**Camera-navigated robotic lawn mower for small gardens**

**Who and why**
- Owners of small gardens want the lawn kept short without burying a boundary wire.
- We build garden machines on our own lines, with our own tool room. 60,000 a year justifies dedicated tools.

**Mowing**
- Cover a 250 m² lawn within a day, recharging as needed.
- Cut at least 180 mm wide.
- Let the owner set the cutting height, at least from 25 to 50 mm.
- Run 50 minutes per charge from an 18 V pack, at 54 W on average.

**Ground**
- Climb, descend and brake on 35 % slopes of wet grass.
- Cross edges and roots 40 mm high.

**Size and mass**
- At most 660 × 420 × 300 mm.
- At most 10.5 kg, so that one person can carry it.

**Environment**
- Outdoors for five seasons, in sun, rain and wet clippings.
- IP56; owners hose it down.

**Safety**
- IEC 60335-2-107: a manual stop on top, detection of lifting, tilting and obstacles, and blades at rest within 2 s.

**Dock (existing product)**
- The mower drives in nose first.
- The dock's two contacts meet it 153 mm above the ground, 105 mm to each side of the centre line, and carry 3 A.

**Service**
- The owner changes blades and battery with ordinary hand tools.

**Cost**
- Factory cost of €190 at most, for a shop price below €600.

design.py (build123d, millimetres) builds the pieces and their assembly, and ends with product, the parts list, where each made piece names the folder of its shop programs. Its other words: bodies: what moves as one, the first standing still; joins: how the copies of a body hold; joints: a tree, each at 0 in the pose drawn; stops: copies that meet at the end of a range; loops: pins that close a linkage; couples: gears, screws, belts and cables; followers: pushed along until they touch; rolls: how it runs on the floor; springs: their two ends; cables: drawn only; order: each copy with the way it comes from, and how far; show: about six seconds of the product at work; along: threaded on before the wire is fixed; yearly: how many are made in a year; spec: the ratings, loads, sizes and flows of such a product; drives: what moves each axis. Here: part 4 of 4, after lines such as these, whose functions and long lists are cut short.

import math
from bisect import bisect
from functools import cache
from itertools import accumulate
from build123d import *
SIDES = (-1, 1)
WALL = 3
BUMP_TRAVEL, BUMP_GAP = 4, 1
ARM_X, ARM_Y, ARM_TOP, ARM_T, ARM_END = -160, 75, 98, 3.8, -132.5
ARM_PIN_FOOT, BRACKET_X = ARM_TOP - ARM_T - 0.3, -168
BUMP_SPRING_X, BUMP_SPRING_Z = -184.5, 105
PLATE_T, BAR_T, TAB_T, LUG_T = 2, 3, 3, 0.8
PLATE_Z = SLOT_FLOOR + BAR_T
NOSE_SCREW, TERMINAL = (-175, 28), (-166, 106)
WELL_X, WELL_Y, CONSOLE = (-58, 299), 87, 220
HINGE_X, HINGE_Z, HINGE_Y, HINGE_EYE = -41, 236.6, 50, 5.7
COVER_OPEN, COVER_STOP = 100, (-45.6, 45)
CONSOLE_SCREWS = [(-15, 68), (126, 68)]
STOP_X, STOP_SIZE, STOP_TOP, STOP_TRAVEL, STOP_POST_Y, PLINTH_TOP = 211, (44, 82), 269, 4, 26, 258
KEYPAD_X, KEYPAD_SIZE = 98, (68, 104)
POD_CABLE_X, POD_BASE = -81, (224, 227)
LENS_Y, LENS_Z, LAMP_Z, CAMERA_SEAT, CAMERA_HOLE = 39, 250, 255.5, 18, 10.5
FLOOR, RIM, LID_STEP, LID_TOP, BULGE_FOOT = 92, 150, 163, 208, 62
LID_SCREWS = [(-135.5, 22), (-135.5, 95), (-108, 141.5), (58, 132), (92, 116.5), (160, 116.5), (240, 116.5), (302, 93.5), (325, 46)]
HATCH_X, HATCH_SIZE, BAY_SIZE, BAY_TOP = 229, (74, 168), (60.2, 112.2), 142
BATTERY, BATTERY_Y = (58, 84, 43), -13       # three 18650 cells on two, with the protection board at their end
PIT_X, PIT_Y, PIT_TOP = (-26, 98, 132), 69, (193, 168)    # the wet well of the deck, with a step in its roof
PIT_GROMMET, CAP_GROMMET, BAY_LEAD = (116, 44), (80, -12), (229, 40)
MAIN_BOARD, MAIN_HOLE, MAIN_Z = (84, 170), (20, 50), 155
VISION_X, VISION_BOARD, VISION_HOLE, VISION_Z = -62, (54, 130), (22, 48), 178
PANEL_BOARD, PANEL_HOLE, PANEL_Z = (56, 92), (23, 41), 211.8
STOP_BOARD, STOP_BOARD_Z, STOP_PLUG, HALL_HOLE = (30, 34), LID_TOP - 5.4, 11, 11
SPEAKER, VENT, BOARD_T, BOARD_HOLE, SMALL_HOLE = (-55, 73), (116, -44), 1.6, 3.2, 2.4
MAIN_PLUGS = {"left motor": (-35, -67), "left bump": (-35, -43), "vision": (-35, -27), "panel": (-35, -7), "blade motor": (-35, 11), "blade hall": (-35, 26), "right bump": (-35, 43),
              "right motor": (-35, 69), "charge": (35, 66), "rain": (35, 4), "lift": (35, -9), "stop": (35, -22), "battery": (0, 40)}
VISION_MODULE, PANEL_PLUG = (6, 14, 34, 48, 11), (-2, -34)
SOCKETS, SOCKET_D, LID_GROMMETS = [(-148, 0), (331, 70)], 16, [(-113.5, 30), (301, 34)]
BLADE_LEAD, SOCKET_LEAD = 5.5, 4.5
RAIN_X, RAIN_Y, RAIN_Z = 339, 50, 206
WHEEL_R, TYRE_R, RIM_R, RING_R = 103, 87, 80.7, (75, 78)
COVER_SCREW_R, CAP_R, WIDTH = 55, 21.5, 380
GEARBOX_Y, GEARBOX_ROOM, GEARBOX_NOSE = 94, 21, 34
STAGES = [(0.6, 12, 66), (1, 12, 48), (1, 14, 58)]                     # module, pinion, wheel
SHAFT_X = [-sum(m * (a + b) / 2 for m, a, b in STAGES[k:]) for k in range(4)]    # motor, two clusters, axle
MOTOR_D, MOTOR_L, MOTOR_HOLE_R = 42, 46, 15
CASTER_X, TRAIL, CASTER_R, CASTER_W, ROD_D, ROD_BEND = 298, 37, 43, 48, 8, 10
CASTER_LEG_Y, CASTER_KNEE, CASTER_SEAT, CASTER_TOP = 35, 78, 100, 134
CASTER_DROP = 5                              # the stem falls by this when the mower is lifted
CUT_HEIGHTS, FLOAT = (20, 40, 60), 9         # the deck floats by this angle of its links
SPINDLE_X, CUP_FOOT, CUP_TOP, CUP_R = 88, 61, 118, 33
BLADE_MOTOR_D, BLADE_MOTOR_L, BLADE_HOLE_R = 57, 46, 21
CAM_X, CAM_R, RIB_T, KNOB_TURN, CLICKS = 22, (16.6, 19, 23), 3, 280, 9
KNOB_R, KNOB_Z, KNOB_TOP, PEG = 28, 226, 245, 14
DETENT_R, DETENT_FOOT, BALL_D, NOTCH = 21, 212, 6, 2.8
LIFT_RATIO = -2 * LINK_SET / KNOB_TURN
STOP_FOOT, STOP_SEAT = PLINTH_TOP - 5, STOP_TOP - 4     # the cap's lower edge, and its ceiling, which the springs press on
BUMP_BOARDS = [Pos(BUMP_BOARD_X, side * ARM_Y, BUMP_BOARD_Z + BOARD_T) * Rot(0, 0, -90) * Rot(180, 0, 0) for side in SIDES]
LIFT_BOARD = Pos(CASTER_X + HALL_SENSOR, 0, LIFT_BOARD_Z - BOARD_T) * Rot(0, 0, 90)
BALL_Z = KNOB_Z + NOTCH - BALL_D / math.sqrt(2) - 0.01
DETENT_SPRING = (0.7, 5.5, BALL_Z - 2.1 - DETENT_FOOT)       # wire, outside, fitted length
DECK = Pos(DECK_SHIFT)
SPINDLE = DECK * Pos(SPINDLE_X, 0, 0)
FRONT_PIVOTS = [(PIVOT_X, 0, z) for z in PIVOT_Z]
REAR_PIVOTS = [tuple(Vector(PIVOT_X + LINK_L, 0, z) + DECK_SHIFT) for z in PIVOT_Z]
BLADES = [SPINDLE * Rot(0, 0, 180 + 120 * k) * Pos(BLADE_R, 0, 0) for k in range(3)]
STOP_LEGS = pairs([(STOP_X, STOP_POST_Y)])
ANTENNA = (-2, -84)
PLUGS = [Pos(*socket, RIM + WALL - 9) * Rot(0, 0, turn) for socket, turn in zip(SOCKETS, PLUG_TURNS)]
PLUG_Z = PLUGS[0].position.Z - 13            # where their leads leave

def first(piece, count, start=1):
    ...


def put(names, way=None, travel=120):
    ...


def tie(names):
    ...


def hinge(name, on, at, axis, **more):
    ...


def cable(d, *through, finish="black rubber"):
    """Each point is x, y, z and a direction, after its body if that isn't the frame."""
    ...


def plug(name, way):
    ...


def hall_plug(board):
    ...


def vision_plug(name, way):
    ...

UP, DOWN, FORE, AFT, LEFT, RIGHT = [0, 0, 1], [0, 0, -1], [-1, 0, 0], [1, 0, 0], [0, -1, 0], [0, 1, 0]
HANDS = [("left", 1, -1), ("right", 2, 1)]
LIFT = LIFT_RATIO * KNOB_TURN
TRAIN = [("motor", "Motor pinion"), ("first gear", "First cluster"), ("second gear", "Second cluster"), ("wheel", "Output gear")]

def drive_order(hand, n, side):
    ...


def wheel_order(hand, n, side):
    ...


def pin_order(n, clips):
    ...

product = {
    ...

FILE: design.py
    "joints": [
        *(hinge(f"{hand} {stage}", "frame", (x, side * (GEARBOX_Y + 12), WHEEL_R), LEFT) for hand, _, side in HANDS for (stage, _), x in zip(TRAIN, SHAFT_X)),
        # A blow on one corner moves only the arm on that side, and the bumper turns about the other pin
        {"name": "bumper", "type": "slide", "on": "frame", "moves": "bumper", "at": [ARM_X, 0, ARM_TOP], "axis": AFT, "range": [0, BUMP_TRAVEL]},
        {**hinge("caster swivel", "frame", (CASTER_X, 0, CASTER_SEAT + 16), UP, range=[-CASTER_DROP, 0], holds_by="load", lifted=True), "type": "turn-slide"},
        hinge("caster wheel", "caster swivel", (CASTER_X + TRAIL, 0, CASTER_R), LEFT),
        hinge("height knob", "frame", (CAM_X, 0, KNOB_Z), UP, range=[0, KNOB_TURN], after={"deck float": 0}, holds_by=["Detent ball-1", "Knob-1"]),
        {"name": "detent", "type": "slide", "on": "frame", "moves": "detent", "at": [CAM_X + DETENT_R, 0, BALL_Z], "axis": UP, "range": [-2, 0]},
        # The float is that at the highest setting; set lower, the deck floats further, up to the same stop
        hinge("deck lift", "frame", FRONT_PIVOTS[1], LEFT, range=[LIFT, 0]), hinge("deck float", "deck lift", FRONT_PIVOTS[1], LEFT, range=[0, FLOAT], holds_by="load"),
        hinge("deck", "deck float", REAR_PIVOTS[1], RIGHT, range=[LIFT, FLOAT]), hinge("lower link", "frame", FRONT_PIVOTS[0], LEFT, range=[LIFT, FLOAT]),
        hinge("spindle", "deck", (SPINDLE * Pos(0, 0, CUP_FOOT)).position, UP),
        *(hinge(f"blade {n}", "spindle", (blade * Pos(0, 0, CUT_HEIGHTS[1])).position, UP, slack=True, holds_by="load") for n, blade in enumerate(BLADES, 1)),
        {"name": "stop", "type": "slide", "on": "frame", "moves": "stop", "at": [STOP_X, 0, CONSOLE], "axis": DOWN, "range": [0, STOP_TRAVEL]},
        hinge("cover", "frame", (HINGE_X, 0, HINGE_Z), LEFT, range=[0, COVER_OPEN], holds_by="hand")],
    "stops": [
        {"joint": "bumper", "at": 0, "between": ["Bumper-1", "Tub-1"]}, {"joint": "bumper", "at": BUMP_TRAVEL, "between": ["Bumper-1", "Tub-1"]},
        {"joint": "caster swivel.slide", "at": 0, "between": ["Collar-1", "Caster bush-1"]}, {"joint": "caster swivel.slide", "at": -CASTER_DROP, "between": ["Caster washer-1", "Caster bush-2"]},
        {"joint": "height knob", "at": 0, "between": ["Knob-1", "Top panel-1"]}, {"joint": "height knob", "at": KNOB_TURN, "between": ["Knob-1", "Top panel-1"]},
        {"joint": "deck float", "at": 0, "between": ["Link-2", "Follower-1"]}, {"joint": "deck float", "at": FLOAT, "between": ["Guard-1", "Tub-1"]},
        {"joint": "stop", "at": 0, "between": ["Stop washer-1", "Top panel-1"]}, {"joint": "stop", "at": STOP_TRAVEL, "between": ["Stop cap-1", "Lid-1"]},
        {"joint": "cover", "at": 0, "between": ["Cover-1", "Top panel-1"]}, {"joint": "cover", "at": COVER_OPEN, "between": ["Cover-1", "Top panel-1"]}],
    "loops": [{"between": ["lower link", "deck"], "at": list(REAR_PIVOTS[0]), "axis": LEFT}],
    "couples": [
        *({"follows": f"{hand} {TRAIN[k][0]}", "drive": f"{hand} {TRAIN[k + 1][0]}", "ratio": -STAGES[k][2] / STAGES[k][1], "between": [f"{TRAIN[k][1]}-{n}", f"{TRAIN[k + 1][1]}-{n}"]}
          for hand, n, _ in HANDS for k in (2, 1, 0)),
        {"follows": "deck lift", "drive": "height knob", "ratio": LIFT_RATIO, "between": ["Fork-1", "Cam-1"]}],
    "followers": [{"joint": "detent", "between": ["Detent ball-1", "Knob-1"], "toward": 1}],
    "springs": [
        *({"copy": f"Bumper spring-{n}", "from": ["bumper", [BUMP_SPRING_X, side * ARM_Y, BUMP_SPRING_Z]], "to": ["frame", [BRACKET_X, side * ARM_Y, BUMP_SPRING_Z]]} for _, n, side in HANDS),
        {"copy": "Detent spring-1", "from": ["frame", [CAM_X + DETENT_R, 0, DETENT_FOOT]], "to": ["detent", [CAM_X + DETENT_R, 0, DETENT_FOOT + DETENT_SPRING[2]]]},
        *({"copy": f"Stop spring-{n}", "from": ["frame", [x, y, CONSOLE + WALL]], "to": ["stop", [x, y, STOP_SEAT]]} for n, (x, y) in enumerate(STOP_LEGS, 1))],
    "rolls": {"along": FORE, "wheels": [["left wheel", "Tyre-1"], ["right wheel", "Tyre-2"], ["caster wheel", "Caster tyre-1"]]},
    "drives": [
        *({"joint": f"{hand} wheel", "by": [f"Wheel motor-{n}", f"Wheel rotor-{n}"], "rated": 2.2, "peak": 4.5, "speed": 200} for hand, n, _ in HANDS),
        {"joint": "spindle", "by": ["Blade motor-1", "Blade rotor-1"], "rated": 0.17, "peak": 0.22, "speed": 16800}],
    # Rails: the battery gives 18 V, 15 A at most, through a 12 A fuse and the main switch (a MOSFET); all drives at their peak and the 5 V rail take 9.5 A.
    #   The first key switches on, and the controller then holds the switch until that key is held down or the pack runs low; off, nothing draws current.
    #   The dock's charger feeds 3 A through the plates, the front plug, a VH plug, a MOSFET that the controller opens when the pack is full, hot or cold, and a diode.
    #   A 24 V suppressor across the plates guards that MOSFET, and a bleed resistor keeps the plates dead away from the dock.
    #   18 V motor rail: three bridges, 8 A peak each, behind a MOSFET that either channel of the stop board or the controller opens. It stays open until a key re-arms it.
    #   5 V, 1.5 A, from the main board's step-down converter: vision board and the open-collector Hall sensors of the motors.
    #   3.3 V from a regulator on the main board (controller, panel board, stop board, Hall boards) and one on the vision board (cameras).
    # Each wheel motor (2.3 A peak): its own bridge, an 8-core cable for phases and Hall sensors, and an XH plug (3 A). The bridges brake, and the controller limits their current.
    #   With the nose downhill, it brakes and starts backwards at 0.5 m/s2 at most, so that the tail stays down.
    # Blade motor (3.4 A, 4.4 A peak): its own bridge, a cable of 3 x 0.75 and 5 x 0.14 mm2, a VH plug (10 A) for the phases and a PH plug for the Hall sensors.
    # Stop board, 4 cores: the mower runs only between 6 and 20 mT. The cap's magnet, north pole down, gives 12 at rest and 20 after 1.8 of its 4 mm;
    #   a lost or reversed magnet, or a broken lead, is a stop.
    # Hall boards, 4 cores each to the controller's analogue inputs, which take the size of the field, whichever its sign, and brake the blade:
    #   behind each arm of the bumper it rises from 3 to 6 mT, and over the caster it falls from 15 to 7 mT when the mower is lifted. The tilt sensor sees the nose raised.
    # Rain sensor: 2 cores through the rear plug to the controller.
    # Cameras, lamp, speaker and antenna: each by its own lead to the vision board or its module. Keys and display: 8 cores to the controller.
    # The leads to the lid have slack, so that it lifts far enough to reach their plugs. Each ends in a keyed plug, which isn't drawn
    "cables": [
        cable(4, (207, BATTERY_Y + BATTERY[1] / 2, 108, RIGHT), (221, 43, 107, AFT), (240, 45, 106, AFT), (253, 45, 118, UP), (241, 42, 130, FORE), (*BAY_LEAD, BAY_TOP, UP), (*BAY_LEAD, MAIN_Z, UP), finish="red rubber"),
        *(cable(5, (SHAFT_X[0], side * (GEARBOX_Y - MOTOR_L), WHEEL_R + 8, [0, -side, 0]), (SHAFT_X[0], side * 28, 130, UP), (SHAFT_X[0], side * 50, 150, [0, side, 0]), (-50, side * 82, 150, AFT),
                (130, side * 82, 152, AFT), (172, side * 70, 182, AFT), plug(f"{hand} motor", DOWN)) for hand, _, side in HANDS),
        cable(BLADE_LEAD, ("deck", *(DECK * Pos(*CAP_GROMMET, CUP_FOOT + WALL + BLADE_MOTOR_L)).position, UP), ("deck", *(DECK * Pos(*CAP_GROMMET, CUP_TOP + 8)).position, UP), (77, 6, 172, RIGHT), (88, 27, 163, [0.5, 0.5, -0.7]),
              (102, 42, 150, AFT), (*PIT_GROMMET, PIT_TOP[1] - 3, UP), (*PIT_GROMMET, PIT_TOP[1] + 8, UP), (136, 40, 194, AFT), (174, 16, 184, AFT), plug("blade motor", DOWN)),
        cable(2, plug("blade motor", [0, 0.4, 1]), (HATCH_X + MAIN_PLUGS["blade hall"][0], 19, 176, RIGHT), plug("blade hall", DOWN)),
        cable(4, vision_plug("main", UP), (-49, -45, 197, LEFT), (-44, -66, 194, [0.6, -0.8, 0]), (-18, -80, 184, AFT), (120, -80, 184, AFT), (174, -32, 180, AFT), plug("vision", DOWN)),
        cable(3, (KEYPAD_X + PANEL_PLUG[0], PANEL_PLUG[1], PANEL_Z, DOWN), (KEYPAD_X + PANEL_PLUG[0] + 14, PANEL_PLUG[1], 199.5, AFT), (200, -50, 198, AFT), (245, -50, 198, AFT), (260, -65, 197, LEFT), (245, -80, 197, FORE),
              (200, -76, 198, FORE), (168, -45, 191, RIGHT), (178, -9, 184, AFT), plug("panel", DOWN)),
        cable(3.2, (STOP_X, STOP_PLUG, STOP_BOARD_Z - BOARD_T, DOWN), (211, 28, 186, RIGHT), (213, 55, 196, RIGHT), (229, 71, 197, AFT), (245, 55, 197, LEFT), (240, 0, 195, LEFT), (251, -21, 183, AFT), plug("stop", DOWN)),
        *(cable(3.2, (*hall_plug(board), UP), (-114, hall_plug(board)[1], 128, [0.4, 0, 0.9]), (-90, side * 84, 141, AFT), (-50, side * 89, 143, AFT), (125, side * 89, 145, AFT), (178, side * 46, 172, AFT), plug(f"{hand} bump", DOWN))
          for (hand, _, side), board in zip(HANDS, BUMP_BOARDS)),
        cable(3.2, (*hall_plug(LIFT_BOARD), DOWN), (291, 24, 136, [-0.8, 0.6, 0]), (278, 30, 150, UP), (276, 32, 176, UP), (270, 14, 190, LEFT), plug("lift", DOWN)),
        *(cable(2.5, (TERMINAL[0], side * (TERMINAL[1] - 14), PLATE_Z + PLATE_T + 1.8, [0, -side, 0]), (-164.4, side * 86, 156, [0, -side, 0]), (-170, side * 64, 160, [0, -side, 0.3]), (-166, side * 42, 165, [0.3, -side, 0]),
                (-161, side * 24, 152, DOWN), (-172, side * 17, 134, [-0.8, 0, -0.6]), (-181, side * 9, 131, [0, -side, 0]), (SOCKETS[0][0] - 18, side * 1.3, PLUG_Z, AFT), finish=colour)
          for side, colour in zip(SIDES, ("black rubber", "red rubber"))),
        cable(SOCKET_LEAD, (SOCKETS[0][0] + 6, 0, RIM + WALL + 7, [0.8, 0, 0.6]), (-124, 12, 178, [0.6, 0.8, 0.1]), (*LID_GROMMETS[0], LID_STEP + 2, DOWN), (*LID_GROMMETS[0], LID_STEP - 8, DOWN), (-104, 44, 135, [0.6, 0.8, 0]),
              (-40, 77, 136, AFT), (135, 77, 140, AFT), (182, 62, 190, AFT), (246, 62, 186, AFT), plug("charge", DOWN)),
        cable(2.5, (RAIN_X + 2, 0, RAIN_Z - 3, DOWN), (344, 22, 176, [0, 0.6, -0.8]), (343, 36, 146, DOWN), (*(PLUGS[1] * Pos(18, 0, -13)).position, [-0.35, 0.95, 0])),
        cable(SOCKET_LEAD, (SOCKETS[1][0] - 6, SOCKETS[1][1] - 2, RIM + WALL + 7, [-0.7, -0.2, 0.7]), (308, 52, 180, [-0.5, -0.85, 0]), (*LID_GROMMETS[1], LID_STEP + 2, DOWN), (*LID_GROMMETS[1], LID_STEP - 8, DOWN), (290, 48, 136, [-0.6, 0.8, 0]),
              (276, 56, 156, UP), (272, 40, 184, LEFT), (266, 20, 184, LEFT), plug("rain", DOWN)),
        *(cable(2, (-111.5, side * (LENS_Y - 14), LENS_Z, [0, -side, 0]), (-98, side * 10, 248, AFT), (POD_CABLE_X, side * 4, 228, DOWN), (POD_CABLE_X, side * 4, 203, DOWN), vision_plug(f"{hand} camera", DOWN)) for hand, _, side in HANDS),
        cable(1.5, (-118, 0, LAMP_Z, AFT), (-96, 0, 252, AFT), (POD_CABLE_X + 4, 0, 228, DOWN), (POD_CABLE_X + 4, 0, 203, DOWN), (-78, -16, 195, LEFT), vision_plug("lamp", DOWN)),
        cable(1.5, (*SPEAKER, LID_TOP - WALL - 5, DOWN), vision_plug("speaker", DOWN)),
        cable(1.2, (*ANTENNA, LID_TOP - WALL - 0.5, DOWN), (-20, -82, 197, FORE), (-52, -60, 200, RIGHT), (-56, -30, 190, RIGHT), (-56, VISION_MODULE[1] - VISION_MODULE[3] / 2, VISION_Z + 6, RIGHT))],
    "order": [
        put("Tub-1"), put("Vent-1, Deck grommet-2", UP, 50), *(step for hand in HANDS for step in drive_order(*hand)),
        {"group": "deck", "steps": [
            put("Carrier-1"), put("Motor seal-1", UP), put("Blade motor-1, Blade rotor-1", UP), put(first("Blade motor screw", 3), DOWN, 30), put("Blade hub-1", DOWN, 20),
            put("Spindle washer-1", DOWN, 20), put("Spindle screw-1", DOWN, 20), put("Hub screw-1", AFT, 20),
            {"group": "cap", "steps": [put("Carrier cap-1"), put("Cap seal-1", DOWN, 15), put("Deck grommet-1", UP, 50), tie("Deck tie-1")]}, put("@cap", UP, 50), put(first("Cap screw", 4), UP, 60),
            {"group": "lifter", "steps": [put("Follower-1"), put("Fork-1", RIGHT, 30), {"put": ["Cam-1"], "path": [[0, 5, 0], [0, 0, -130]]}]},
            put("@lifter", FORE), put("Link-2", FORE), *pin_order(7, UP), put("Link-1", FORE), *pin_order(5, DOWN), put("Hinge plate-1", FORE, 50), *pin_order(3, UP), *pin_order(1, DOWN)]},
        put("@deck", DOWN, 200), tie("Deck tie-2"), put(first("Hinge screw", 2), DOWN, 60),
        put("Hall board-2, Hall board-3", UP), put(first("Small screw", 4, 9), UP), put("Caster bush-1", DOWN, 50), put("Caster bush-2", UP),
        {"group": "caster", "steps": [
            {"group": "caster wheel", "steps": [put("Caster tyre-1"), put("Caster half-1", LEFT, 30), put("Caster half-2", RIGHT, 30),
                                                put("Caster bearing inner-1, Caster bearing outer-1", LEFT, 30), put("Caster bearing inner-2, Caster bearing outer-2", RIGHT, 30)]},
            put("Caster rod-1"), put("Collar-1", UP, 60), put("Set screw-1", FORE, 15), put("Collar-2", LEFT, 50), put("Set screw-2", AFT, 15),
            put("@caster wheel", LEFT, 60), put("Caster washer-2", LEFT, 30), put("Caster screw-1", LEFT, 30), put("Caster cap-1", LEFT, 20)]},
        put("@caster", DOWN), put("Caster washer-1", UP), put("Ring magnet-1", UP), put("Magnet screw-1", UP), put("Caster seal-1", UP),
        put("Counterweight-1", UP), put(first("Weight washer", 2), UP), put(first("Weight screw", 2), UP),
        put("Main board-1", UP), put(first("Board screw", 4), UP), put("Cam seal-1", UP, 60), put("Lid gasket-1", UP),
        {"group": "lid", "steps": [
            {"group": "top", "steps": [
                {"group": "pod", "steps": [
                    {"group": "hood", "steps": [put("Pod hood-1"), {"put": ["Pod face-1"], "path": [[5, 0, -0.2], [0, 0, -50]]}, put("Lamp-1", AFT, 10)]},
                    put("Camera bar-1"), put(first("Camera", 2), FORE, 40), put(first("Camera screw", 4), FORE, 40), put(first("Lens seal", 2), FORE, 15), put("Pod gasket-1", UP, 50),
                    {"put": ["@hood"], "path": [[-8.4, 0, 0.3], [0, 0, 50]]}, put(first("Sealing washer", 4), DOWN, 40), put(first("Hood screw", 4), DOWN, 40)]},
                {"group": "stop cap", "steps": [put("Stop cap-1"), put("Magnet-1", DOWN, 20)]},
                put("Top panel-1"), put("@pod", UP, 60), put("Brow-1", FORE), put(first("Brow screw", 2), AFT, 20), put(first("Stop spring", 2), UP, 40), put("Stop panel-1", UP, 40),
                put(first("Panel screw", 4), DOWN, 60), put("@stop cap", UP, 60), put(first("Stop washer", 2), DOWN, 60), put(first("Stop screw", 2), DOWN, 60)]},
            {"group": "vision", "steps": [put("Vision board-1"), put("Vision module-1", UP, 20)]}, {"group": "panel", "steps": [put("Panel board-1"), put("Display-1", UP, 20)]},
            put("Lid-1"), put(first("Socket", 2), UP), put(first("Socket nut", 2), DOWN, 30), put(first("Lid grommet", 2), UP), tie(first("Lid tie", 2)),
            put(first("Shell mount", 4), UP), put("Display window-1", UP), put("Foot gasket-1", UP, 30), put("@top", UP),
            put(first("Console screw", 2 * len(CONSOLE_SCREWS)), UP, 70), put(first("Pod screw", 4), DOWN), put("Speaker-1, Antenna-1", DOWN), put("@vision", DOWN),
            put(first("Board screw", 4, 5), DOWN), put("Key mat-1", DOWN), put("@panel", DOWN), put("Stop board-1, Hall board-1", DOWN), put(first("Small screw", 8), DOWN)]},
        put("@lid", UP), put(first("Lid screw", 2 * len(LID_SCREWS)), DOWN, 180),

        put("Battery-1", DOWN, 160), {"group": "hatch", "steps": [put("Hatch-1"), put("Battery pad-1", UP, 20), put("Hatch gasket-1", UP, 20)]}, put("@hatch", DOWN), put(first("Hatch screw", 4), DOWN),
        {"group": "shell", "steps": [
            *({"group": f"{hand} contact", "steps": [put(f"Charging plate-{n}"), put(f"Terminal screw-{n}", DOWN, 20), put(f"Ring terminal-{n}", UP, 20), put(f"Terminal nut-{n}", UP, 20)]} for hand, n, _ in HANDS),
            put("Shell-1"), put("Rain sensor-1", DOWN, 160), put(first("Sensor screw", 2), DOWN, 160), put("@left contact", DOWN), put("@right contact", DOWN), put("Contact bar-1", DOWN),
            put(first("Nose screw", 6), DOWN), put("Skirt-1", DOWN, 140), put(first("Skirt screw", 4), DOWN, 150)]},
        put("@shell", UP, 230), put(first("Mount washer", 4), DOWN, 190), put(first("Mount screw", 4), DOWN, 210), put(first("Plug", 2), DOWN),
        {"group": "bumper", "steps": [put("Bumper-1"), put(first("Bumper magnet", 2), UP, 20), put(first("Bumper spring", 2), AFT, 15)]},
        {"put": ["@bumper"], "path": [[0, 0, -5], [-100, 0, 0]]}, put(first("Bumper washer", 2), DOWN, 50), put(first("Bumper screw", 2), DOWN, 50),
        put("Detent spring-1", UP, 70), put("Detent ball-1", UP, 70), put("Knob-1", UP, 60), put("Knob screw-1", UP, 60),
        {"group": "cover", "steps": [put("Cover-1"), *({"put": [f"Hinge block-{n}"], "path": [[0, 4.6 * side, 0], [0, 0, -30]]} for _, n, side in HANDS)]}, put("@cover", UP, 70),
        *(step for hand in HANDS for step in wheel_order(*hand)),
        put("Guard-1", DOWN), put(first("Guard screw", 3), DOWN),
        {"group": "disc", "steps": [put("Disc-1"), put(first("Insert", 3), DOWN, 20), put(first("Blade", 3), DOWN, 20), put(first("Blade screw", 3), DOWN, 20)]}, put("@disc", DOWN), put(first("Disc screw", 3), DOWN)],
    "show": [
        {"move": {"cover": 90}, "seconds": 0.8}, {"move": {"height knob": 210, "deck float": 0}, "seconds": 1.2}, {"move": {"cover": 0}, "seconds": 0.7},
        {"move": {"roll": 300, "spindle": 1800, "deck float": FLOAT - 1}, "seconds": 1.25, "steady": True}, {"move": {"roll": 600, "spindle": 3600, "deck float": 0}, "seconds": 1.25, "steady": True},
        {"move": {"bumper": BUMP_TRAVEL}, "seconds": 0.2}, {"move": {"bumper": 0, "roll": 540, "caster swivel.turn": 180}, "seconds": 0.7},
        {"move": {"stop": STOP_TRAVEL}, "seconds": 0.3}, {"move": {"stop": 0}, "seconds": 0.3}],
    "spec": {"size": [595, WIDTH, 272], "grams": 9400, "volts": 18, "watts": 54, "ip": 56, "run_hours": 0.83}}
